We need a current transformer for low-voltage distribution panels, to feed the 5 A meter on a 250 A circuit. Panel builders fit it while the panel is dead and the conductor is loose, and many of these panels go to the tropics. We expect 60,000 a year. It's a price-driven product, so cheap, but it mustn't come back. We have the usual moulding, press and winding shops, machining, plating and hand assembly, plus suppliers for castings, printed parts, potting and standard fasteners.

It has to take a 27 mm cable or a 30 x 10, 32 x 10 or 25 x 15 mm bar, and sit on the conductor by itself without sliding when somebody pulls 50 N along it. Room is 65 mm wide, 70 mm along the conductor and 105 mm high with anything adjustable at its highest. Keep it under 350 g. Accuracy is class 0.5 at 5 VA, 50/60 Hz, with a security factor of 5 or less so a short circuit doesn't kill the meter. The system runs to 720 V: 3 kV test, and 12 mm creepage from conductor to secondary. Air is -25 to 60 °C at up to 95% humidity. The case must be self-extinguishing, and no 12 mm finger may reach terminal metal. Meter wires go up to 4 mm², and the fitter must be able to short the secondary before he touches the meter's wires.

It must also take our existing accessories. The 35 mm rail clip and the feet push into four slots, two per face, 10.5 x 1.4 mm and 8 deep, 39.5 apart and 3.3 above the base. The sealing cover drops into two top pockets, 7 wide and 8 deep, 15.6 apart, with 2.5 mm holes for seal wire.

## Design

**What 250 A, 720 V and a pulled wire ask for**

The conductor is a one-turn primary, so 250/5 A means 50 secondary turns. Four cases size the rest: 5 VA at 5 A, which is 1.0 V at the terminals; 3 kV between conductor and coil; the force that grips the bar; and 0.5 N·m on a terminal screw.

**Ring, window and coil**

1. **A closed ring core.** A split core could be fitted round a fixed conductor, but ours is loose. Two joints of only 0.03 mm at 0.9 T would need 0.9 × 0.00006 / (4π × 10⁻⁷) = 43 ampere-turns at the peak, out of 354, which spoils class 0.5. I wind the core from grain-oriented strip without a gap.

2. **A stepped window.** A round hole for the 32 mm bar would be 34.2 mm across, and a 25 x 15 bar would drop in it until it stood on two edges. I overlay a 27.5 mm circle with 32.5 x 10.5 and 25.5 x 15.5 mm rectangles, so that each bar has a flat step to lie on.

3. **The window tube in one piece.** If the two case halves met halfway along the window, creepage to the coil would be little more than a wall thickness. The front shell carries the whole tube instead. It ends at the rear face, inside a sleeve on the rear shell, and they overlap by 14 mm. The tube is 0.95 mm thick there and about 1.3 mm elsewhere.

4. **Core size.** The wide bar's corner can lie 17.1 mm from the axis. Tube and sleeve bring that to 19.26 mm. Add 0.29 mm clearance, 0.15 mm tape, 1.2 mm for the turns and 0.2 mm epoxy, and the core's bore is 42.2 mm. Outside it is 50 mm, and it is 35 mm long. The 65 mm width limit would allow about 59 mm outside, but that core alone would weigh some 340 g; this one weighs about 144 g.

5. **Flux.** The winding is about 4.1 m long and 0.06 Ω, so it drops 0.3 V. The core supplies 1.3 V: 1.3 / (4.44 × 50 × 50 × 130 mm²) = 0.90 T. Steel that saturates near 1.9 T gives a security factor of about 2.

6. **Three thin wires in hand.** One 1.23 mm wire has the same copper, but can only be trimmed by a whole turn, which is 2%. With three 0.71 mm wires, one strand stops a turn short and corrects by a third of a turn in 50, or 0.67%, to offset the exciting current. Density is 5 / 1.19 = 4.2 A/mm². With their enamel, the 149 wires fill about nine tenths of the bore in one layer.

**Gripping the bar without touching it**

7. **Two clamp screws, one at each face.** They press 5 to 6 mm outside the window's ends, so one alone would rock the case on the bar. At 0.4 N·m an M4 gives 0.4 / (0.2 × 0.004) = 500 N. Friction of 0.2 at the window steps alone then holds 200 N.

8. **The thread is in the block, not only in the nut.** The nut lies in a slot of the lug, with three flats in a half hexagon. The roof above it is only 1.1 mm thick, and would see an estimated 190 MPa if it took the force alone. So a thread-rolling screw also forms about 5.6 mm of thread in the lug below the nut: 500 / (π × 3.4 × 5.6) = 8 MPa of shear. Two ribs behind each lug carry its moment towards the floors of the top pockets.

9. **A PA6-GF30 tip on each screw.** It puts 3.1 mm of plastic under the screw's point and 9.5 mm of surface up its side. On a hot bar the point beds in. If it sank by the 1.5 mm of its cone, a 1.6 mm floor would keep only 0.1 mm; this one keeps 1.6 mm. PC would creep more than the glass-filled PA6. Six ribs take the formed thread, so the thin wall isn't spread. The raised tip clears the window by 1.4 mm, and stops under the lug so that the screw can't be lost.

**Terminals that can be shorted first**

10. **Two wire entries per pole.** One clamp for two wires would loosen the meter's wire whenever the shorting wire went in. Each pole has a brass strip through two rising cages, one facing the front and one the rear. The spare pair takes the shorting wire.

11. **Folded cages.** The screw bears on the strip and draws the cage up, so the clamping force stays in metal. At 0.5 N·m an M3 pulls 0.5 / (0.2 × 0.003) = 830 N. The cage's ends overlap as a double roof, tapped together: 830 / (π × 2.5 × 2) = 53 MPa. A single 1 mm leaf would give only two pitches of thread and see twice that. A guard blocks the way under a raised cage.

12. **Separate carriers.** Pockets moulded into the shells would leave four cages, four screws and two strips loose while the case is closed. A carrier makes each pole one captive unit.

**Closing a thin glass-filled case**

13. **Four snap hooks instead of screws.** Each bends 0.4 mm inward. Over its own 3.65 mm that would strain it by 1.5 × 1 × 0.4 / 3.65² = 4.5%, too much for PA6-GF30. I make the wall behind it equally thin and free it for 7 mm, which brings the estimate to about 1%. The hooks have 0.15 mm of play, and six squeezed foam pads take it up while they hold the coil.

**Making, at 60,000 a year**

- Shells: PA6-GF30 V0, injection moulded along the window, with 0.5° draft and a side core for the screw hole. In the rear shell, steel reaches down the side walls to form the barbs.
- Carriers: PA6 V0, moulded from one open side, with slides for the wire funnels and top holes.
- Tips: PA6-GF30 V0, moulded from the open end.
- Core: strip wound, welded, annealed and epoxy coated.
- Winding and wrap: toroidal winder, varnish, polyester tape.
- Strips: brass, blanked in a compound die and tinned.
- Cages: DC01, blanked, folded, tapped through both leaves, case hardened and zinc plated.
- Pads: cut from a roll of double-sided foam tape.
- Bought: M3 x 8 terminal screws, M4 nuts, M4 x 40 thread-rolling screws with cone points, glass sleeves for the two leads.

**Assembly**

1. Wind, varnish and tape the coated core, and gauge its bore.
2. Start a screw in each cage, slide two cages onto each strip, and press a carrier sideways onto the strip's tang.
3. Stick three pads into each shell.
4. Put both terminals and then the coil into the rear shell; solder the leads to the strips' tags.
5. Pass the front shell's tube through the coil and snap the case shut.
6. Slide in the nuts, drive the clamp screws, and screw on the tips.
7. Test ratio, polarity and insulation.

**Check against the brief**

- Class 0.5 at 5 VA: to be tested, also at low current.
- Security factor 5: about 2 by calculation; to be tested.
- Conductors: met, with 0.5 mm to spare at the rear face, the tightest place.
- Creepage 12 mm: met, 14 mm to the coil and over 20 mm to the terminals.
- 3 kV: to be tested.
- Size: met, 56.4 mm wide of 65, 63.5 mm along the conductor of 70, 92 mm high of 105 with the clamps right up.
- Mass: met, about 298 g of 350.
- 50 N pull: 200 N by calculation; to be tested on a hot bar.
- 4 mm² wire: met, the way in is 4.6 x 3.8 mm, and the bare end about 3 mm across at most.
- Shorting first: met, by the spare entries.
- Finger: not shown. The largest terminal opening is 5.1 x 10.7 mm, which stops a 12 mm shank, but the standard finger's tapered tip goes some way in, and a raised cage's guard lies only 2.9 mm inside. The tip's reach must be worked out before release; if it touches, the carrier's entry must be narrower or the guard deeper.
- Self-extinguishing case: not shown yet. The grade is V0, but such a rating holds for a given thickness; the supplier's must cover 0.9 mm, the thinnest wall.
- Accessories: sizes met, fit to be tested. Slots and pockets have their full size at the narrow end; given it at the wide end, draft would narrow the slots to 1.26 mm at the bottom and the pockets to 6.7 mm at their ends. The slots therefore open to 1.4 + 0.14 = 1.54 mm at the mouth, which may loosen the clip's hold.
- Heat and damp: to be tested. Nothing is sealed; epoxy, varnish and plating do the work.
- Cost: not costed.

Weak spots: the cone point presses up to 500 / 12.6 = 40 MPa into the tip, so it beds in on a hot bar and needs retightening, with the primary dead. Each retightening drives the point deeper into the 3.1 mm that keeps 720 V off the screw's head, and a fitter shorts the secondary beside that head with the primary live. How deep the point goes is not known: before release, floor and plastic must be proved by trials on a hot bar, with repeated retightening and 3 kV across the tip afterwards. The face wall at the lug's foot is the most stressed part of the case, at an estimated 45 to 65 MPa. That load is lasting, so it must be compared with the creep strength of warm, damp PA6-GF30, and the wall or its ribs thickened if it is too much. A wire that rides up in the coil's bore only just passes the sleeve, so every taped coil needs a plug gauge of the sleeve's size. An open secondary remains dangerous, so the shorting wire matters.

design.py (build123d, millimetres) builds the pieces and their assembly, and ends with product, the parts list, where each made piece names the folder of its shop programs. Its other words: bodies: what moves as one, the first standing still; joins: how the copies of a body hold; joints: a tree, each at 0 in the pose drawn; after: joints that move first; stops: copies that meet at the end of a range; couples: gears, screws, belts and cables; order: each copy with the way it comes from, and how far; show: about six seconds of the product at work; stands: false if it is held, hung or bolted down; mounted: what a wall, door or bench holds; in_place: wound, tied or threaded where it sits; yearly: how many are made in a year; spec: the ratings, loads, sizes and flows of such a product; tools: tool points with their payload; harnesses: wires and cables with their ends, holds and runs, cut to length.

FILE: design.py
"""Window-type current transformer, 250/5 A, with two bar clamps and double secondary terminals."""
from functools import cache
from math import cos, radians, sin, tan

from build123d import *

# The rail clip, feet and sealing cover are accessories

# Case. A shell is built lying on its parting face: x across, y up from the base, z out to its face.
WIDTH, HEIGHT, DEPTH = 56, 80, 43
SIDE, FACE = WIDTH / 2, DEPTH / 2
DRAFT = 0.5
SLOPE = tan(radians(DRAFT))
WALL, THIN_WALL, FACE_WALL = 1.5, 1.2, 2
FLOOR = FACE - FACE_WALL
PLAY, FIT = 0.1, 0.25
AXIS = 30.5  # height of the window's centre
CABLE, BARS = 27.5, [(32.5, 10.5), (25.5, 15.5)]  # CT window 30: takes a cable of 27, bars to 32 x 10 and 25 x 15
LAP = 14  # the window tube ends in the rear shell's sleeve; their lap is the creepage path from bar to coil
LAP_WALL, SLEEVE_WALL = 0.95, 0.9  # the tube's wall there, and the sleeve's at its mouth
SLEEVE = LAP_WALL + PLAY + LAP * SLOPE + SLEEVE_WALL
BASE, BASE_CHAMFER, BASE_R, GROOVE_Y, RIM_R = 5.5, 1.5, 1, 3, 0.25
SLOT_W, SLOT_H, SLOT_Y, SLOT_DEEP = 10.5, 1.4, 3.3, 8  # for the accessory feet or rail clip
SLOT_GROW = 2 * SLOT_DEEP * SLOPE  # full size at the bottom, so much more at the mouth
WAIST, BELLY = 26.3, (21, 41)  # half width at the latches; the flat of the side between them
NOTCH_X, NOTCH_H, LATCHES = 24.1, 5, (8, 54)
RIB = 3.5  # the front shell's latch rib
GRIP_FROM, GRIP_PITCH, GRIPS, GRIP_R = 66.25, 2.5, 5, 1.1
ARROW_Y, ARROW_H, ARROW_L, ARROW_POINT, ARROW_OUT = 72.5, 6, 11, 2.5, 0.2
TOWER, LEDGE, STEP, BEVEL = 14.5, 58.8, 16.8, 2  # the terminal corners are stepped back
BAY = STEP - THIN_WALL
POCKET_X, POCKET_W, POCKET_L, POCKET_DEEP = 7.8, 7, 17.6, 8
POCKET_GROW = 2 * POCKET_L * SLOPE  # full size at the far end, so much more at the parting face
SEAL_X, SEAL_Y, SEAL_D = 7.3, 76.5, 2.5
SEAT_X, SEAT_Y, SEAT_W, SEAT_H = 8.3, 76.1, 5, 3.6
PANEL_W, PANEL_H, STEM_W, STEM_TOP, RECESS = 48.8, 34, 22.7, 71.5, 0.4
PANEL = FACE - RECESS
FIELDS = [(18, 52, 9, 6), (9, 6.5, 8.5, 8.5)]  # pairs of marking fields: x, y, width, height
ROUND_FIELD = 6
HOOK_H, HOOK_T, HOOK_R, HOOK_NOSE, BARB = 4.2, 1, 0.25, 2, 0.5  # the wall behind a hook is as thin as the hook and gives with it
RELIEF_W, RELIEF_L = 2, 7  # shelf and base stand off from that wall
CATCH = RIB + 1.5 * PLAY  # room for the barb to spring out past the rib

# Bar clamp
LUG_W, LUG_R, LUG_FLARE = 18, 5, 30
LUG_FOOT, LUG_UNDER, LUG_TOP = 52.5, 55.5, 66
CLAMP_OUT, CLAMP_HOLE, NUT_SLOT, FOOT_OUT = 26.75, 4.5, 8.2, 25.5
PILOT = 3.4  # the screw forms its own thread in the tip, and in the lug under the nut
BRACE_X, BRACE_H = 4, 10  # ribs behind the lug
M4, M4_PITCH, HEX_AF, NUT_H, NUT_Y = 4, 0.7, 7, 3.2, 61.5  # ISO 4032 M4
HEAD_H, HEAD_Z, POINT = 2.8, 81.5, 1.5
CLAMP_L = 40
DRIVE_W, DRIVE_DEEP, CROSS_L = 1, 1.4, 3.8
TIP_AF, TIP_L, TIP_FLOOR = 6, 9.5, 3.1  # 1.6 is left if the point sinks by the length of its cone
TIP_RIBS, TIP_RIB = 6, 0.8  # the thread is formed in these alone, so that the thin wall is not spread
TIP_Z = HEAD_Z - CLAMP_L - TIP_FLOOR

# Coil
CORE_ID, CORE_OD, CORE_W = 42.2, 50, 35
EPOXY, TAPE = 0.2, 0.15  # core coat and wrap
LAYER, END_LAYER, BORE_LAYER = 0.9, 1.1, 1.2  # the turns lie in one layer, spaced outside and side by side in the bore
PRIMARY, AMPS, WIRE, STRANDS = 250, 5, 0.71, 3
TURNS = PRIMARY // AMPS
TRIM_TURNS = TURNS - 1  # one strand stops a turn short: +0.67% makes up for the exciting current
CORE_R, COIL_R, BORE_R = (CORE_ID + CORE_OD) / 4, CORE_OD / 2 + EPOXY + LAYER, CORE_ID / 2 - EPOXY - BORE_LAYER
GUIDE_H, GUIDE_PLAY = 10, 0.4  # ribs that lead the coil to its place
PAD_L, PAD_W, PAD_T, PAD_SEAT, PADS = 10, 6, 1.5, 0.4, 3  # in each shell; drawn free, the coil squeezes them by a third
TURN_GAP, LEAD_ANGLE, LEAD_Y = 6, 18, 6  # the leads are taped down, and leave so far from the top and behind the seam

# Terminals. A carrier is built upright at its height, with its open side toward -x.
POLE_X, SCREW_Y = 19.75, 9.3
LID_W, LID_T, LID_TOP, NOSE_W, NOSE_TOP = 9.4, 1.1, 79.9, 6.3, 71.4
SOLE = 57.5  # the carrier's underside
MOUTH, THROAT, THROAT_Y, ENTRY_Z = (5.1, 10.7), (4.6, 5.9), 14.4, 65.3
LEAD_IN, LEAD_IN_ANGLE = 0.4, 20  # at the mouths of bays and pockets
ACCESS_D, ACCESS_FLARE = 4.2, 15  # at the screw's head; 5 at the top
PROBE_W, PROBE_L = 5.3, 7.6
STRIP_T, STRIP_W, STRIP_L, STRIP_Z = 1.5, 3.8, 25.8, 66.9
TAG_X, TAG_W, TAG_NECK, TAG_HOLE = -8, 6.5, 3, 2  # the neck keeps the soldering heat from the carrier
TANG_X, TANG_W = 4.4, 4  # its slot tapers to 0.1 less, both ways
LINTEL_Y, LINTEL_Z = STRIP_L / 2 + 0.4, STRIP_Z - 0.15  # the entry's roof ends under the strip's edge
CAGE_W, CAGE_L, CAGE_Z = 6.6, 6, 62.9  # the wire lies at CAGE_Z
CAGE_T, CAGE_R = 1, 0.5  # thick enough to be tapped
CAGE_H = STRIP_Z + STRIP_T + CAGE_R - CAGE_Z
CAGE_TOP = CAGE_H + 2 * CAGE_T + PLAY
LEAF_END = CAGE_W / 2 - CAGE_T - FIT
GUARD_W, GUARD_H = CAGE_W - 2 * (CAGE_T + CAGE_R), 4.6  # it still reaches the sill when the cage is right up
LIFT = STRIP_Z - CAGE_Z
M3, M3_PITCH, SCREW_L, SCREW_HEAD, SCREW_HEAD_H = 3, 0.5, 8, 5.5, 2  # terminal screw ISO 1207 M3x8
SCREW_Z = STRIP_Z + STRIP_T + SCREW_L


def span(x0, x1, y0, y1, mode=Mode.ADD):
    """A rectangle by its edges."""
    with Locations(((x0 + x1) / 2, (y0 + y1) / 2)):
        Rectangle(abs(x1 - x0), abs(y1 - y0), mode=mode)


def drafted(sketch, amount, angle=DRAFT, mode=Mode.ADD):
    """Extrudes the sketch just drawn with draft: it narrows on its way, or widens at a negative angle."""
    plane = sketch.workplanes[0]
    way = Plane(plane.origin, z_dir=plane.z_dir * amount)
    for prism in extrude(amount=amount, dir=plane.z_dir, mode=Mode.PRIVATE).solids():
        sides = [f for f in prism.faces() if abs(f.normal_at().dot(way.z_dir)) < 0.01]
        add(prism.draft(sides, way, angle), mode=mode)


def lead_in(plane, x0, x1, y0, y1):
    """Flares the mouth of a rectangular room."""
    with BuildPart() as flare:
        with BuildSketch(plane) as mouth:
            span(x0 - LEAD_IN, x1 + LEAD_IN, y0 - LEAD_IN, y1 + LEAD_IN)
        drafted(mouth, 4 * LEAD_IN, LEAD_IN_ANGLE)
    return flare.part


def window(grow=0):
    with BuildSketch() as opening:
        with Locations((0, AXIS)):
            Circle(CABLE / 2 + grow)
            for w, h in BARS:
                if grow:
                    RectangleRounded(w + 2 * grow, h + 2 * grow, grow)
                else:
                    Rectangle(w, h)
    return opening.sketch


def window_prism(grow, start, end):
    """The window's outline, so much larger at the start, and widening by the draft toward the end."""
    with BuildPart() as prism:
        with BuildSketch(Plane.XY.offset(start)) as section:
            add(window(grow))
        drafted(section, end - start, -DRAFT)
    return prism.part


def window_bore():
    """The bar's way through the front shell, in one piece from face to face; its draft widens it toward the front"""
    return window_prism(0, -PANEL, FACE)


def sleeve_bore():
    """The window tube's seat in the rear shell"""
    return window_prism(LAP_WALL + PLAY, PANEL, 0)


def outline(front):
    low, high = LATCHES
    with BuildSketch() as shape:
        with BuildLine():
            Polyline((SIDE, GRIP_FROM), (SIDE, HEIGHT - 1), (SIDE - 1, HEIGHT), (0, HEIGHT), (0, 0), (SIDE - 0.5, 0),
                     (SIDE, BASE_CHAMFER), (SIDE, BASE), (WAIST, BASE), (WAIST, low + NOTCH_H / 2))
            TangentArc((SIDE, BELLY[0]), (WAIST, low + NOTCH_H / 2), tangent=(0, -1))
            Line((SIDE, BELLY[0]), (SIDE, BELLY[1]))
            TangentArc((SIDE, BELLY[1]), (WAIST, high - NOTCH_H / 2), tangent=(0, 1))
            Line((WAIST, high - NOTCH_H / 2), (WAIST, high + NOTCH_H / 2))
            TangentArc((SIDE, GRIP_FROM), (WAIST, high + NOTCH_H / 2), tangent=(0, -1))
        make_face()
        with Locations((SIDE + GRIP_R / 2, GROOVE_Y), *[(SIDE + GRIP_R / 2, GRIP_FROM + (i + 0.5) * GRIP_PITCH) for i in range(GRIPS)]):
            Circle(GRIP_R, mode=Mode.SUBTRACT)  # base groove and grip flutes
        fillet([v for v in shape.vertices() if v.X > SIDE - PLAY and GRIP_FROM + 1 < v.Y], 0.45)
        if front:
            for y in LATCHES:
                span(NOTCH_X, WAIST, y - NOTCH_H / 2, y + NOTCH_H / 2, Mode.SUBTRACT)
        fillet([v for v in shape.vertices() if abs(v.X - WAIST) < 0.01 and v.Y > low], 0.7)
        mirror(about=Plane.YZ)
    return shape.sketch


@cache
def shell_room(front):
    low, high = LATCHES
    belly, waist = SIDE - THIN_WALL, WAIST - HOOK_T
    neck, under, over = NOTCH_X - WALL if front else waist, low + NOTCH_H / 2 + WALL, high - NOTCH_H / 2 - WALL
    flank = [(waist, under), (belly, BELLY[0]), (belly, BELLY[1]), (waist, over)]
    if front:
        flank = [(neck, under), *flank, (neck, over)]
    well, bridge = POLE_X - SLOT_W / 2 - WALL, POCKET_X - POCKET_W / 2 - WALL
    shelf, partition, cheek = SOLE - 2 * PLAY, POLE_X - CAGE_W / 2 - 3 * PLAY, POLE_X + LID_W / 2 + FIT
    ceiling, shoulder = HEIGHT - POCKET_DEEP - WALL, shelf - THIN_WALL
    with BuildPart() as room:
        with BuildSketch() as main:  # coil room and lead way
            Polygon((0, FACE_WALL), (well, FACE_WALL), (well, BASE), (neck, BASE), *flank, (neck, shoulder), (TOWER - FACE_WALL, shoulder),
                    (TOWER - FACE_WALL, ceiling), (bridge, ceiling), (bridge, HEIGHT - FACE_WALL), (0, HEIGHT - FACE_WALL), align=None)
            mirror(about=Plane.YZ)
        drafted(main, FLOOR)
        fillet(room.faces().sort_by(Axis.Z)[-1].edges(), 0.5)
        guide = 2 * (BORE_R - TAPE - GUIDE_PLAY)
        for height, across in ((0, guide), (GUIDE_H / 2, guide - PLAY), (GUIDE_H, CABLE + 2 * WALL)):  # round-edged guide ribs with a ramp
            with BuildSketch(Plane.XY.offset(FLOOR - height)), Locations((0, AXIS)):
                SlotOverall(across, WALL - 2 * height * SLOPE, rotation=90)
        loft(ruled=True, mode=Mode.SUBTRACT)
        with BuildSketch(Plane.XY.offset(FLOOR)), Locations((0, AXIS)), PolarLocations(CORE_R, PADS, -90):  # seats for the pads
            RectangleRounded(PAD_W + 2 * FIT, PAD_L + 2 * FIT, FIT)
        extrude(amount=PAD_SEAT)
        with BuildSketch() as bays:  # carrier bays, each with a partition that shuts the carrier's open side
            span(POCKET_X + POCKET_W / 2 + WALL, partition - THIN_WALL, ceiling, HEIGHT - 2 * WALL)
            span(POCKET_X, partition - THIN_WALL, over, ceiling)
            span(partition, cheek, shelf, HEIGHT)
            span(POLE_X - LID_W / 2 - FIT, cheek, LID_TOP - LID_T - FIT, HEIGHT + 2)
            mirror(about=Plane.YZ)
        drafted(bays, BAY)
        for x0, x1 in ((partition, cheek), (-cheek, -partition)):
            add(lead_in(Plane.XY, x0, x1, SOLE + LEAD_IN, LID_TOP - LID_T - LEAD_IN))
        if not front:
            with BuildSketch() as reliefs:  # they let the wall give with the hooks
                span(waist - RELIEF_W, waist, BASE - RELIEF_W - FIT, shelf + WALL)
                mirror(about=Plane.YZ)
            drafted(reliefs, RELIEF_L)
        with BuildSketch() as notches:  # notches for the strips' tags
            span(-POLE_X, POLE_X, STRIP_Z - FIT, STRIP_Z + STRIP_T + FIT)
        drafted(notches, TAG_W / 2 + FIT)
        with BuildSketch() as pockets:  # top pockets
            with Locations((-POCKET_X, HEIGHT), (POCKET_X, HEIGHT)):
                Rectangle(POCKET_W + POCKET_GROW, 2 * POCKET_DEEP + POCKET_GROW)
        drafted(pockets, POCKET_L)
        with BuildSketch() as behind_slots:  # coring behind the base slots
            span(POLE_X - SLOT_W / 2, POLE_X + SLOT_W / 2, WALL, BASE - FACE_WALL)
            mirror(about=Plane.YZ)
        drafted(behind_slots, FACE - SLOT_DEEP - WALL)
        with BuildSketch(Plane.XY.offset(FLOOR)) as behind_lug:  # coring behind the lug
            with Locations((0, (LUG_UNDER + LUG_TOP - WALL) / 2)):
                RectangleRounded(2 * LUG_R + 2, LUG_TOP - WALL - LUG_UNDER, 1)
        drafted(behind_lug, FACE_WALL + RECESS, 10)
        with BuildSketch(Plane.XY.offset(FACE + RECESS)) as braces:  # they lead the clamp's moment into the pockets' floors
            span(BRACE_X - WALL / 2, BRACE_X + WALL / 2, AXIS + COIL_R + 1, ceiling + 1)
            mirror(about=Plane.YZ)
        drafted(braces, -BRACE_H, mode=Mode.SUBTRACT)
    return room.part


def lug():
    """Carries the clamp screw; the slot ends in half a hexagon, which keeps the nut from turning."""
    root = FACE + (LUG_W / 2 - LUG_R) * tan(radians(LUG_FLARE))
    with BuildPart() as boss:
        with BuildSketch(Plane.XZ.offset(-LUG_TOP)) as plan:
            with BuildLine():
                Polyline((LUG_R, CLAMP_OUT), (LUG_R, root), (LUG_W / 2, FACE), (-LUG_W / 2, FACE), (-LUG_R, root), (-LUG_R, CLAMP_OUT))
                CenterArc((0, CLAMP_OUT), LUG_R, 0, 180)
            make_face()
            fillet(plan.vertices().group_by(Axis.Y)[1], 2)
        extrude(amount=LUG_TOP - LUG_FOOT)
        with BuildSketch(Plane.XY.offset(FACE)) as height:
            span(-LUG_W, LUG_W, LUG_FOOT, LUG_TOP)
        drafted(height, FACE, mode=Mode.INTERSECT)
        with BuildPart(mode=Mode.SUBTRACT):  # the nut's slot
            with BuildSketch(Plane.XZ.offset(-LUG_TOP)), Locations((0, CLAMP_OUT)):
                RegularPolygon(NUT_SLOT / 2, 6)
                mouth = NUT_SLOT / 2 + LUG_R * SLOPE
                Polygon((-NUT_SLOT / 2, 0), (NUT_SLOT / 2, 0), (mouth, LUG_R + PLAY), (-mouth, LUG_R + PLAY), align=None)
            extrude(amount=FACE)
            with BuildSketch(Plane.XY.offset(FACE)) as slot:
                span(-LUG_W, LUG_W, NUT_Y - PLAY, NUT_Y + NUT_H + PLAY)
            drafted(slot, FACE, -DRAFT, Mode.INTERSECT)
        with BuildPart(mode=Mode.SUBTRACT):  # room for the raised tip
            with BuildSketch(Plane.XZ.offset(-LUG_TOP)):
                with Locations((0, CLAMP_OUT)):
                    Circle(TIP_AF / 2 + 1)
                span(-LUG_W, LUG_W, FOOT_OUT, DEPTH)
            extrude(amount=FACE)
            with BuildSketch(Plane.XY.offset(FACE)) as under:
                span(-LUG_W / 2, LUG_W / 2, AXIS, LUG_UNDER)
            drafted(under, FACE, -DRAFT, Mode.INTERSECT)
    return boss.part


def clamp_hole(over=1):
    """The screw's way through the lug: clear through the roof, and a pilot under the nut, so that the thick block carries the clamp's force."""
    with BuildPart() as hole:
        for d, start, end in ((PILOT, LUG_UNDER - 1, NUT_Y), (CLAMP_HOLE - PLAY, NUT_Y - M4_PITCH / 2, LUG_TOP + over)):
            with BuildSketch(Plane.XZ.offset(-start)) as bore, Locations((0, CLAMP_OUT)):
                Circle(d / 2)
            drafted(bore, start - end, -DRAFT)
    return hole.part


def shell(front):
    """What both halves of the case have."""
    with BuildPart() as half:
        with BuildSketch() as body:
            add(outline(front))
        drafted(body, FACE)
        fillet(half.faces().sort_by(Axis.Z)[-1].edges().filter_by_position(Axis.Y, BASE, GRIP_FROM - 1), RIM_R)
        for start, angle in ((STEP, DRAFT), (FACE - BEVEL, 45)):  # terminal corners and their bevel
            with BuildSketch(Plane.XY.offset(start)) as corners:
                with Locations((TOWER, LEDGE)):
                    RectangleRounded(SIDE, SIDE, 0.8, align=Align.MIN)
                mirror(about=Plane.YZ)
            drafted(corners, FACE - start, -angle, Mode.SUBTRACT)
        steps = half.edges().filter_by_position(Axis.Z, STEP - 0.01, STEP + 0.01)
        fillet([e for e in steps if abs(e.center().X) > WAIST], RIM_R)
        with BuildSketch(Plane.YZ):  # top and bottom chamfers
            with Locations((HEIGHT - FACE * SLOPE, FACE)):
                RegularPolygon(BEVEL, 4)
            with Locations((PLAY, FACE)):
                RegularPolygon(BASE_CHAMFER, 4)
        extrude(amount=SIDE, both=True, mode=Mode.SUBTRACT)
        with BuildSketch(Plane.XZ):  # round corners of the base
            span(-SIDE, SIDE, FACE - BASE_R, FACE)
            RectangleRounded(WIDTH - 3 * PLAY, DEPTH, BASE_R, mode=Mode.SUBTRACT)
        extrude(amount=-BASE, mode=Mode.SUBTRACT)
        with BuildSketch(Plane.XY.offset(FACE)) as fields:  # window panel and marking fields
            with Locations((0, AXIS)):
                Rectangle(PANEL_W, PANEL_H)
            span(-STEM_W / 2, STEM_W / 2, AXIS, STEM_TOP)
            fillet(fields.vertices(), 2)
            with Locations((0, (LUG_FOOT + LUG_TOP) / 2)):
                RectangleRounded(LUG_W + 2, LUG_TOP - LUG_FOOT + 2, 0.5, mode=Mode.SUBTRACT)
            for x, y, w, h in FIELDS:
                with Locations((-x, y), (x, y)):
                    RectangleRounded(w, h, 0.5)
            with Locations((0, FIELDS[1][1])):
                Circle(ROUND_FIELD / 2)
        extrude(amount=-RECESS, mode=Mode.SUBTRACT)
        with BuildSketch(Plane.XY.offset(FACE)) as seats:  # seats of the accessory cover
            with Locations((SEAT_X, SEAT_Y)):
                Rectangle(SEAT_W, SEAT_H)
            fillet(seats.vertices().group_by(Axis.Y)[-1], 1.5)
            fillet(seats.vertices().group_by(Axis.Y)[0], 0.5)
            mirror(about=Plane.YZ)
        extrude(amount=-2 * RECESS, mode=Mode.SUBTRACT)
        with BuildSketch(Plane.XY.offset(FACE)) as slots:  # base slots
            with Locations((-POLE_X, SLOT_Y), (POLE_X, SLOT_Y)):
                Rectangle(SLOT_W + SLOT_GROW, SLOT_H + SLOT_GROW)
        drafted(slots, -SLOT_DEEP, mode=Mode.SUBTRACT)
        with BuildSketch(Plane.XY.offset(FACE)) as lips:  # their lips stand back
            with Locations((-POLE_X, 0), (POLE_X, 0)):
                Rectangle(SLOT_W + SLOT_GROW, 2 * SLOT_Y)
        drafted(lips, -BASE_CHAMFER, mode=Mode.SUBTRACT)
        with BuildPart():  # arrows across the grips, from P1 to P2: the point in front, the tail behind
            with BuildSketch() as band:
                span(-SIDE - ARROW_OUT, SIDE + ARROW_OUT, ARROW_Y - ARROW_H / 2, ARROW_Y + ARROW_H / 2)
            drafted(band, ARROW_L + 1)
            edge, middle = (ARROW_L - ARROW_POINT, ARROW_L) if front else (ARROW_L, ARROW_L - ARROW_POINT)
            with BuildSketch(Plane.YZ):
                with Locations((ARROW_Y, 0)):
                    Polygon((-ARROW_H / 2, 0), (ARROW_H / 2, 0), (ARROW_H / 2, edge), (0, middle), (-ARROW_H / 2, edge), align=None)
            extrude(amount=WIDTH, both=True, mode=Mode.INTERSECT)
        add(lug())
        add(clamp_hole(), mode=Mode.SUBTRACT)
        add(shell_room(front), mode=Mode.SUBTRACT)
        with BuildSketch(Plane.XY.offset(BAY)):  # openings for the carriers' noses
            span(POLE_X - NOSE_W / 2 - PLAY, POLE_X + NOSE_W / 2 + PLAY, LEDGE, NOSE_TOP + PLAY)
            mirror(about=Plane.YZ)
        extrude(amount=THIN_WALL, mode=Mode.SUBTRACT)
        with BuildSketch(Plane.XY.offset(POCKET_L)) as seals:  # seal-wire holes
            with Locations((-SEAL_X, SEAL_Y), (SEAL_X, SEAL_Y)):
                Circle(SEAL_D / 2)
        drafted(seals, FACE - POCKET_L, -DRAFT, Mode.SUBTRACT)
    return half.part


def make_front_shell():
    with BuildPart() as front:
        add(shell(True))
        with BuildSketch() as ribs:  # latch ribs, with an eye for each hook
            span(-SIDE, SIDE, BASE - 1, GRIP_FROM + 2 * PLAY)
            add(shell_room(True).faces().filter_by(Plane.XY).group_by(Axis.Z)[0], mode=Mode.SUBTRACT)
            span(-NOTCH_X + 0.5, NOTCH_X - 0.5, 0, HEIGHT, Mode.SUBTRACT)
        drafted(ribs, RIB)
        with BuildSketch() as eyes:
            for y in LATCHES:
                span(NOTCH_X, WAIST + PLAY, y - NOTCH_H / 2 + PLAY, y + NOTCH_H / 2 - PLAY)
            mirror(about=Plane.YZ)
        drafted(eyes, RIB, -DRAFT, Mode.SUBTRACT)
        add(window_prism(LAP_WALL, -PANEL, FLOOR))  # the window tube, thicker outside the sleeve
        add(window_prism(WALL - PLAY, LAP + 2 * FIT - PANEL, FLOOR))
        add(window_bore(), mode=Mode.SUBTRACT)
    return front.part


def hook_bands():
    """The tapering heights of the hooks with their round roots, across the whole case."""
    length = CATCH + HOOK_NOSE
    with BuildPart() as bands:
        with BuildSketch(Plane.YZ) as side:
            with Locations([(y, 0) for y in LATCHES]):
                Polygon((HOOK_H / 2, 0), (-HOOK_H / 2, 0), (length * SLOPE - HOOK_H / 2, -length), (HOOK_H / 2 - length * SLOPE, -length), align=None)
            span(0, HEIGHT, 0, WALL)
            fillet(side.vertices().filter_by_position(Axis.Y, -PLAY, PLAY), HOOK_R)
            span(0, HEIGHT, 0, WALL, Mode.SUBTRACT)
        extrude(amount=WIDTH, both=True)
    return bands.part


def make_rear_shell():
    inner, nose = WAIST - HOOK_T, -CATCH - HOOK_NOSE
    with BuildPart() as rear:
        add(shell(False))  # its face is like the front one
        add(window_prism(SLEEVE, PANEL - LAP, FLOOR))
        add(sleeve_bore(), mode=Mode.SUBTRACT)
        with BuildPart():  # four snap hooks
            with BuildSketch(Plane.XZ):
                Polygon((inner, 0), (inner + 3 * PLAY, nose), (WAIST - PLAY, nose), (WAIST + BARB, -CATCH - 0.2),
                        (WAIST + BARB, -CATCH), (WAIST + CATCH * SLOPE, -CATCH), (WAIST, 0), align=None)
                mirror(about=Plane.YZ)
            extrude(amount=HEIGHT, both=True)
            add(hook_bands(), mode=Mode.INTERSECT)
    return rear.part


def carrier_room():
    """Pockets for cages, screws and strip, open toward -x"""
    inner, outer, end = SCREW_Y - CAGE_L / 2 - 2 * PLAY, SCREW_Y + CAGE_L / 2 + 2 * PLAY, STRIP_L / 2 + 2 * PLAY
    stop, roof = CAGE_Z - CAGE_T - NOSE_W * SLOPE, SCREW_Z + SCREW_HEAD_H + 3 * PLAY
    side, slot = Plane.YZ.offset(-NOSE_W / 2), (STRIP_Z - PLAY, STRIP_Z + STRIP_T + PLAY)
    back, tang = (NOSE_W + STRIP_W) / 2 + PLAY, (-TANG_W / 2, TANG_W / 2, STRIP_Z, STRIP_Z + STRIP_T)
    with BuildPart() as room:
        with BuildSketch(side) as pockets:
            span(inner, outer, stop, roof)
            span(outer, outer + CAGE_R + CAGE_T, CAGE_Z - GUARD_H - 2 * PLAY, LINTEL_Z)  # the guard's slot
            span(0, inner - WALL, SOLE + WALL, STRIP_Z - FACE_WALL)  # coring
            span(0, inner - WALL, STRIP_Z + STRIP_T + WALL, LID_TOP - FACE_WALL)
            span(inner, outer - WALL, SOLE + WALL, stop - WALL)
            mirror(about=Plane.YZ)
            fillet(pockets.vertices(), 0.4)
            for way in (-1, 1):  # the strip's ends lie behind the lintels
                span(way * SCREW_Y, way * end, CAGE_Z, STRIP_Z)
        drafted(pockets, (NOSE_W + CAGE_W + 3 * PLAY) / 2)
        with BuildSketch(side) as seat:
            span(-end, end, *slot)
        drafted(seat, back)
        with BuildSketch(side) as grip:  # the tang's slot
            span(*tang)
        drafted(grip, (NOSE_W + LID_W) / 2)
        for edges in ((-SCREW_Y, SCREW_Y, *slot), (inner, SCREW_Y, stop, SCREW_Z), (-SCREW_Y, -inner, stop, SCREW_Z)):
            add(lead_in(side, *edges))
        add(lead_in(side.offset(back), *tang))
    return room.part


def funnel(over=0):
    """The wire entry toward -y. Behind the throat its roof runs on down to the lintel, and leads the wire under the strip."""
    with BuildPart() as entry:
        with BuildSketch(Plane.XZ.offset(LINTEL_Y)):
            span(-THROAT[0] / 2, THROAT[0] / 2, ENTRY_Z - THROAT[1] / 2, LINTEL_Z - PLAY)
        for y, size in ((THROAT_Y, THROAT), (STEP - PLAY, MOUTH)):
            with BuildSketch(Plane.XZ.offset(y)), Locations((0, ENTRY_Z)):
                Rectangle(*size)
        loft(ruled=True)
        if over:
            extrude(entry.faces().sort_by(Axis.Y)[0], over)
    return entry.part


def top_holes(over=0):
    """Two screwdriver holes, smaller than the heads, and the shaft down to the strip for a test probe."""
    roof = SCREW_Z + SCREW_HEAD_H
    with BuildPart() as holes:
        with BuildSketch(Plane.XY.offset(roof)) as access, GridLocations(0, 2 * SCREW_Y, 1, 2):
            Circle(ACCESS_D / 2)
        drafted(access, LID_TOP - roof, -ACCESS_FLARE)
        with BuildSketch(Plane.XY.offset(STRIP_Z + STRIP_T)) as shaft:
            Rectangle(PROBE_W - 0.4, PROBE_L - 0.4)
        drafted(shaft, LID_TOP - STRIP_Z - STRIP_T, -1)
        if over:
            extrude(holes.faces().group_by(Axis.Z)[-1], over)
    return holes.part


def make_terminal_carrier():
    end, side = BAY - PLAY, Plane.YZ.offset(-NOSE_W / 2)
    with BuildPart() as carrier:
        with BuildSketch(side) as block:
            span(-end, end, SOLE, LID_TOP)
            chamfer(block.vertices().group_by(Axis.Y)[0], 2 * LEAD_IN)
        drafted(block, (NOSE_W + LID_W) / 2)
        with BuildSketch(side) as noses:  # noses
            span(-STEP + PLAY, STEP - PLAY, LEDGE + PLAY, NOSE_TOP)
        drafted(noses, NOSE_W)
        with BuildSketch(side) as lid:  # the lid reaches over the partition
            span(-end, end, LID_TOP - LID_T, LID_TOP)
        drafted(lid, (NOSE_W - LID_W) / 2)
        add(carrier_room(), mode=Mode.SUBTRACT)
        add(top_holes(), mode=Mode.SUBTRACT)
        entry = funnel()
        with PolarLocations(0, 2):
            add(entry, mode=Mode.SUBTRACT)
    return carrier.part


def make_contact_strip():
    """Runs through both cages of a pole and keeps them in the carrier, into which its tang is pressed; the lead is soldered into its tag"""
    with BuildPart() as strip:
        with BuildSketch() as blank:
            Rectangle(STRIP_W, STRIP_L)
            span(0, TANG_X, -TANG_W / 2, TANG_W / 2)
            span(TAG_X, 0, -TAG_NECK / 2, TAG_NECK / 2)
            with Locations((TAG_X, 0)):
                Rectangle(TAG_W, TAG_W)
            fillet(blank.vertices(), STRIP_T / 2)
            with Locations((TAG_X, 0)):
                Circle(TAG_HOLE / 2, mode=Mode.SUBTRACT)
        extrude(amount=STRIP_T)
    return strip.part


def make_cage():
    """A rising cage, folded from strip. Its two ends overlap as the roof and are tapped as one, so that the screw ties them."""
    wall, floor, bend = (CAGE_W - CAGE_T) / 2, -CAGE_T / 2, CAGE_R + CAGE_T / 2
    lower, upper, front = CAGE_H + CAGE_T / 2, CAGE_TOP - CAGE_T / 2, -CAGE_L / 2 - bend
    with BuildPart() as cage:
        with BuildSketch(Plane.XZ):
            with BuildLine():
                FilletPolyline((LEAF_END, lower), (-wall, lower), (-wall, floor), (wall, floor), (wall, upper), (-wall, upper), radius=bend)
            trace(line_width=CAGE_T)
        extrude(amount=CAGE_L / 2, both=True)
        with BuildSketch(Plane.YZ):  # the guard shuts the entry under the raised cage
            with BuildLine():
                FilletPolyline((0, floor), (front, floor), (front, -GUARD_H), radius=bend)
            trace(line_width=CAGE_T)
        extrude(amount=GUARD_W / 2, both=True)
        with Locations((0, 0, CAGE_TOP)):
            Hole(M3 / 2, CAGE_TOP - CAGE_H)
    return cage.part


def make_terminal_screw():
    with BuildPart() as screw:
        Cylinder(M3 / 2, SCREW_L, align=(Align.CENTER, Align.CENTER, Align.MAX))
        chamfer(screw.edges().sort_by(Axis.Z)[0], 0.3)
        Cylinder(SCREW_HEAD / 2, SCREW_HEAD_H, align=(Align.CENTER, Align.CENTER, Align.MIN))
        with Locations((0, 0, SCREW_HEAD_H)):
            Box(0.8, SCREW_HEAD + 1, 1.8, mode=Mode.SUBTRACT)
    return screw.part


def hexagon(height):
    """A hexagon of 7 across flats with chamfered corners."""
    with BuildPart() as blank:
        with BuildSketch(Plane.XZ):
            Polygon((0, 0), (HEX_AF / 2, 0), (HEX_AF / 2 + 0.8, 0.6), (HEX_AF / 2 + 0.8, height - 0.6), (HEX_AF / 2, height), (0, height), align=None)
        revolve(axis=Axis.Z)
        with BuildSketch():
            RegularPolygon(HEX_AF / 2, 6, major_radius=False)
        extrude(amount=height, mode=Mode.INTERSECT)
    return blank.part


def make_nut():
    with BuildPart() as nut:
        add(hexagon(NUT_H))
        Hole(M4 / 2)
    return nut.part


def make_clamp_screw():
    with BuildPart() as screw:
        Cylinder(M4 / 2, CLAMP_L, align=(Align.CENTER, Align.CENTER, Align.MAX))
        chamfer(screw.edges().sort_by(Axis.Z)[0], POINT)
        add(hexagon(HEAD_H), rotation=(0, 0, 30))
        with BuildSketch(Plane.XY.offset(HEAD_H)):  # slot and cross
            Rectangle(HEX_AF + 1, DRIVE_W)
            Rectangle(DRIVE_W, CROSS_L)
        extrude(amount=-DRIVE_DEEP, mode=Mode.SUBTRACT)
    return screw.part


def make_tip():
    """Insulates the clamp screw from the bar. It is screwed on: its thread holds it, and shares the force with the screw's point."""
    with BuildPart() as tip:
        with BuildSketch(Plane.XY.offset(TIP_L)) as flats:
            RegularPolygon(TIP_AF / 2, 6, major_radius=False)
        drafted(flats, -TIP_L)
        with BuildSketch(Plane.XZ):
            Polygon((0, TIP_FLOOR), (M4 / 2 - POINT, TIP_FLOOR), (M4 / 2, TIP_FLOOR + POINT), (M4 / 2 + PLAY / 2, TIP_L), (0, TIP_L), align=None)
        revolve(axis=Axis.Z, mode=Mode.SUBTRACT)
        with PolarLocations((PILOT + TIP_RIB) / 2, TIP_RIBS):  # they stop short of the mouth, as a lead-in
            Cylinder(TIP_RIB / 2, TIP_L - M4_PITCH / 2, align=(Align.CENTER, Align.CENTER, Align.MIN))
    return tip.part


def round_core(skin, wound=True):
    """The ring of the core, with or without the turns on it, and a skin of epoxy and tape"""
    bore, end, outside = (BORE_LAYER, END_LAYER, LAYER) if wound else (0, 0, 0)
    with BuildPart() as ring:
        with BuildSketch(Plane.XZ) as section:
            span(CORE_ID / 2 - bore - skin, CORE_OD / 2 + outside + skin, -CORE_W / 2 - end - skin, CORE_W / 2 + end + skin)
            fillet(section.vertices(), outside + skin + PLAY)
        revolve(axis=Axis.Z)
    return ring.part


def make_core():
    with BuildPart() as core:  # wound strip without a gap
        Cylinder(CORE_OD / 2, CORE_W)
        Hole(CORE_ID / 2)
    return core.part


def make_winding():
    with BuildPart() as winding:
        add(round_core(EPOXY))
        add(round_core(EPOXY, wound=False), mode=Mode.SUBTRACT)
        with Locations((0, CORE_R, 0)):
            Box(TURN_GAP, (CORE_OD - CORE_ID) / 2, DEPTH, mode=Mode.SUBTRACT)
    return winding.part


def make_wrap():
    with BuildPart() as wrap:
        add(round_core(EPOXY + TAPE))
        add(round_core(EPOXY), mode=Mode.SUBTRACT)
        with Locations((0, 0, -LEAD_Y)), PolarLocations(COIL_R, 2, 90 - LEAD_ANGLE, 2 * LEAD_ANGLE, endpoint=True):
            Cylinder(1.6, LAYER, rotation=(0, 90, 0), mode=Mode.SUBTRACT)  # the leads come out between the laps
    return wrap.part


def make_pad():
    with BuildPart() as pad:  # foam tape that sticks on both sides
        Box(PAD_W, PAD_L, PAD_T, align=(Align.CENTER, Align.CENTER, Align.MAX))
    return pad.part


FRONT, REAR = (90, 0, 0), (90, 180, 0)
POLES = [(POLE_X, 0), (-POLE_X, 180)]  # S1 and S2: place and turn
ENTRIES = [(x, y) for x, _ in POLES for y in (-SCREW_Y, SCREW_Y)]
CLAMPS = [-CLAMP_OUT, CLAMP_OUT]
SEATS = [Location((0, 0, AXIS), half) * Rot(0, 0, 360 / PADS * i - 90) * Pos(CORE_R, 0, FLOOR + PAD_SEAT) for half in (FRONT, REAR) for i in range(PADS)]

if __name__ == "__main__":
    carrier, strip, cage, terminal_screw = make_terminal_carrier(), make_contact_strip(), make_cage(), make_terminal_screw()
    pad, nut, clamp_screw, tip = make_pad(), make_nut(), make_clamp_screw(), make_tip()
    assembly = Compound(children=[
        Location((0, 0, 0), FRONT) * make_front_shell(),  # Front shell-1
        Location((0, 0, 0), REAR) * make_rear_shell(),  # Rear shell-1
        Location((0, 0, AXIS), FRONT) * make_core(),  # Core-1
        Location((0, 0, AXIS), FRONT) * make_winding(),  # Winding-1
        Location((0, 0, AXIS), FRONT) * make_wrap(),  # Wrap-1
        *[seat * pad for seat in SEATS],  # Pad
        *[Location((x, 0, 0), (0, 0, turn)) * carrier for x, turn in POLES],  # Terminal carrier
        *[Location((x, 0, STRIP_Z), (0, 0, turn)) * strip for x, turn in POLES],  # Contact strip
        *[Location((x, y, CAGE_Z), (0, 0, 180 * (y > 0))) * cage for x, y in ENTRIES],  # Cage
        *[Location((x, y, SCREW_Z)) * terminal_screw for x, y in ENTRIES],  # Terminal screw
        *[Location((0, y, NUT_Y)) * nut for y in CLAMPS],  # Nut
        *[Location((0, y, HEAD_Z), (0, 0, 90)) * clamp_screw for y in CLAMPS],  # Clamp screw
        *[Location((0, y, TIP_Z)) * tip for y in CLAMPS],  # Tip
    ])

LUG_LEAN = (CLAMP_OUT - FACE - HEX_AF / 2) * SLOPE
CLAMP_UP = -(LUG_UNDER + LUG_LEAN - TIP_Z - TIP_L) / M4_PITCH * 360
CLAMP_DOWN = (HEAD_Z - LUG_TOP + LUG_LEAN) / M4_PITCH * 360
ON_BAR = (TIP_Z - (AXIS - BARS[0][1] / 2 + 10)) / M4_PITCH * 360  # the tip meets a bar 10 thick
LEADS = [Vector(side * sin(radians(LEAD_ANGLE)), 0, cos(radians(LEAD_ANGLE))) for side in (1, -1)]
TAGS = [Vector(side * (POLE_X + TAG_X), 0, STRIP_Z) for side in (1, -1)]
FRONT_PADS, REAR_PADS = ([f"Pad-{first + i}" for i in range(PADS)] for first in (1, 1 + PADS))
SHUT = LIFT / M3_PITCH * 360

product = {
    "name": "Window-type current transformer 250/5 A",
    "yearly": 60000,
    "pieces": {
        "Front shell": {"folder": "front_shell", "material": "PA6-GF30 V0", "finish": "#303032 plastic"},
        "Rear shell": {"folder": "rear_shell", "material": "PA6-GF30 V0", "finish": "#303032 plastic"},
        "Core": {"folder": "core", "material": "grain-oriented electrical steel", "finish": "grey epoxy"},
        "Winding": {"folder": "winding", "material": "copper winding", "finish": "copper"},
        "Wrap": {"folder": "wrap", "material": "insulation winding", "finish": "yellow plastic"},
        "Pad": {"folder": "pad", "material": "foam", "finish": "grey foam"},
        "Terminal carrier": {"folder": "terminal_carrier", "material": "PA6 V0", "finish": "#303032 plastic"},
        "Contact strip": {"folder": "contact_strip", "material": "brass C260", "finish": "tin"},
        "Cage": {"folder": "cage", "material": "steel DC01", "finish": "zinc steel",
                 "threads": [{"male": False, "d": M3, "pitch": M3_PITCH, "from": [0, 0, CAGE_TOP], "to": [0, 0, CAGE_H]}]},
        "Terminal screw": {"bought": "slotted cheese head terminal screw M3x8 to ISO 1207, 8.8, zinc plated", "material": "steel", "finish": "zinc steel", "grams": 0.7,
                           "threads": [{"male": True, "d": M3, "pitch": M3_PITCH, "from": [0, 0, 0], "to": [0, 0, -SCREW_L]}]},
        "Nut": {"bought": "ISO4032 M4"},
        "Clamp screw": {"bought": "thread-rolling screw M4x40 to DIN 7500, slotted hexagon head, cone point, zinc plated", "material": "steel", "finish": "zinc steel", "grams": 4,
                        "threads": [{"male": True, "d": M4, "pitch": -M4_PITCH, "from": [0, 0, 0], "to": [0, 0, -CLAMP_L]}]},  # it runs in the standard nut, and forms its thread in lug and tip
        "Tip": {"folder": "tip", "material": "PA6-GF30 V0", "finish": "#303032 plastic"},
    },
    "bodies": {
        "case": ["Rear shell-1", "Front shell-1"],
        **{f"clamp {n}": [f"Clamp screw-{n}", f"Tip-{n}"] for n in (1, 2)},
        **{f"screw {n}": [f"Terminal screw-{n}"] for n in range(1, 5)},
        **{f"cage {n}": [f"Cage-{n}"] for n in range(1, 5)},
    },
    "joins": [
        ["Front shell-1", "Rear shell-1", "snap"],
        ["Winding-1", "Core-1", "glue"],  # wound tight on the epoxy and varnished
        ["Wrap-1", "Winding-1", "glue"],  # the tape's own adhesive
        *[[pad, other, "glue"] for pads, half in ((FRONT_PADS, "Front shell-1"), (REAR_PADS, "Rear shell-1")) for pad in pads for other in (half, "Wrap-1")],
        *[[f"Contact strip-{n}", f"Terminal carrier-{n}", "press"] for n in (1, 2)],
    ],
    "joints": [
        *[{"name": f"clamp {n}", "type": "screw", "on": "case", "moves": f"clamp {n}", "at": [0, y, NUT_Y], "axis": [0, 0, -1],
           "pitch": M4_PITCH, "range": [CLAMP_UP, CLAMP_DOWN]} for n, y in enumerate(CLAMPS, 1)],
        *[{"name": f"screw {n}", "type": "hinge", "on": "case", "moves": f"screw {n}", "at": [x, y, SCREW_Z], "axis": [0, 0, -1],
           "range": [0, SHUT]} for n, (x, y) in enumerate(ENTRIES, 1)],
        *[{"name": f"cage {n}", "type": "slide", "on": "case", "moves": f"cage {n}", "at": [x, y, CAGE_Z], "axis": [0, 0, 1],
           "range": [0, LIFT]} for n, (x, y) in enumerate(ENTRIES, 1)],
    ],
    "couples": [{"follows": f"cage {n}", "drive": f"screw {n}", "ratio": M3_PITCH / 360, "between": [f"Cage-{n}", f"Terminal screw-{n}"]} for n in range(1, 5)],
    "stops": [
        *[{"joint": f"clamp {n}", "at": at, "between": [f"{piece}-{n}", half]} for n, half in ((1, "Front shell-1"), (2, "Rear shell-1"))
          for at, piece in ((CLAMP_UP, "Tip"), (CLAMP_DOWN, "Clamp screw"))],
        *[{"joint": f"cage {n}", "at": at, "between": [f"Cage-{n}", f"{piece}-{(n + 1) // 2}"]} for n in range(1, 5)
          for at, piece in ((0, "Terminal carrier"), (LIFT, "Contact strip"))],
    ],
    "harnesses": [{  # the winding's own three strands in a glass sleeve, with slack; their ends are stripped and tinned in the solder pot
        "name": f"Lead S{n}", "after": "@coil",
        "ends": {"coil": {"on": "Winding-1", "by": "lead", "at": Vector(0, LEAD_Y, AXIS) + way * COIL_R, "out": way},
                 "tag": {"on": f"Contact strip-{n}", "by": "solder", "at": tag, "out": [0, 0, -1]}},
        "runs": [{"via": ["coil", 14, "tag"], "cover": "white sleeve"}],
        "wires": [[f"S{n}", "coil.1", "tag.1", "1.2 mm2 enamelled copper", AMPS]],
    } for n, (way, tag) in enumerate(zip(LEADS, TAGS), 1)],
    "order": [
        *[{"group": f"cage {n}", "steps": [{"put": [f"Cage-{n}"]}, {"put": [f"Terminal screw-{n}"], "from": [0, 0, 1], "travel": 10}]} for n in range(1, 5)],
        *[{"group": f"terminal {n}", "steps": [  # the strip is held by its tag
            {"put": [f"Contact strip-{n}"]},
            {"put": [f"@cage {2 * n - 1}"], "from": [0, -1, 0], "travel": 12},
            {"put": [f"@cage {2 * n}"], "from": [0, 1, 0], "travel": 12},
            {"put": [f"Terminal carrier-{n}"], "from": [side, 0, 0], "travel": 15},
        ]} for n, side in ((1, 1), (2, -1))],
        {"group": "coil", "steps": [{"put": ["Core-1"]}, {"put": ["Winding-1"], "in_place": "wound"}, {"put": ["Wrap-1"], "in_place": "wound"}]},
        {"group": "front", "steps": [{"put": ["Front shell-1"]}, {"put": FRONT_PADS, "from": [0, 1, 0], "travel": 45}]},
        {"put": ["Rear shell-1"]},
        {"put": REAR_PADS, "from": [0, -1, 0], "travel": 30},
        {"put": ["@terminal 1"], "from": [0, -1, 0], "travel": 30},
        {"put": ["@terminal 2"], "from": [0, -1, 0], "travel": 30},
        {"put": ["@coil"], "from": [0, -1, 0], "travel": 45},
        {"put": ["@front"], "from": [0, -1, 0], "travel": 45},
        {"put": ["Nut-1"], "from": [0, -1, 0], "travel": 15},
        {"put": ["Nut-2"], "from": [0, 1, 0], "travel": 15},
        {"put": ["Clamp screw-1", "Clamp screw-2"], "from": [0, 0, 1], "travel": 45},
        {"put": ["Tip-1", "Tip-2"], "from": [0, 0, -1], "travel": 12},
    ],
    "show": [
        {"move": {"clamp 1": CLAMP_UP, "clamp 2": CLAMP_UP}, "seconds": 1.5},
        {"move": {"clamp 1": ON_BAR, "clamp 2": ON_BAR}, "seconds": 2.5},
        {"move": {f"screw {n}": 0.75 * SHUT for n in range(1, 5)}, "seconds": 2},
    ],
    "stands": False, "mounted": ["Front shell-1", "Rear shell-1"],  # it hangs on the user's bar, between tips and window steps
    "spec": {
        "size": [WIDTH + 2 * ARROW_OUT, 2 * (CLAMP_OUT + LUG_R), HEAD_Z + HEAD_H], "grams": 298, "ip": 20,
        "volts": 720, "hz": 50, "ka": 15, "bil_kv": 3,  # of the primary, which is the user's bar
        "amps": AMPS, "watts_lost": 1.9,  # of the secondary
        "swap": {"pull": [0, -1, 0], "grip": "Front shell-1", "release": "clamp 1", "live": False, "tools": True},  # both clamps are undone
        "loads": [*[{"on": f"Tip-{n}", "newtons": 500, "way": [0, 0, 1]} for n in (1, 2)],  # the bar, at 0.4 N m on a clamp screw
                  {"joint": "screw 1", "newton_metres": 0.5},  # IEC 60947-1 torque for M3
                  {"on": "Terminal screw-1", "newtons": 80, "way": [0, 0, -1]}],  # the screwdriver's push
        "mates": [["Front shell-1", "CT window 30"]],
    },
}
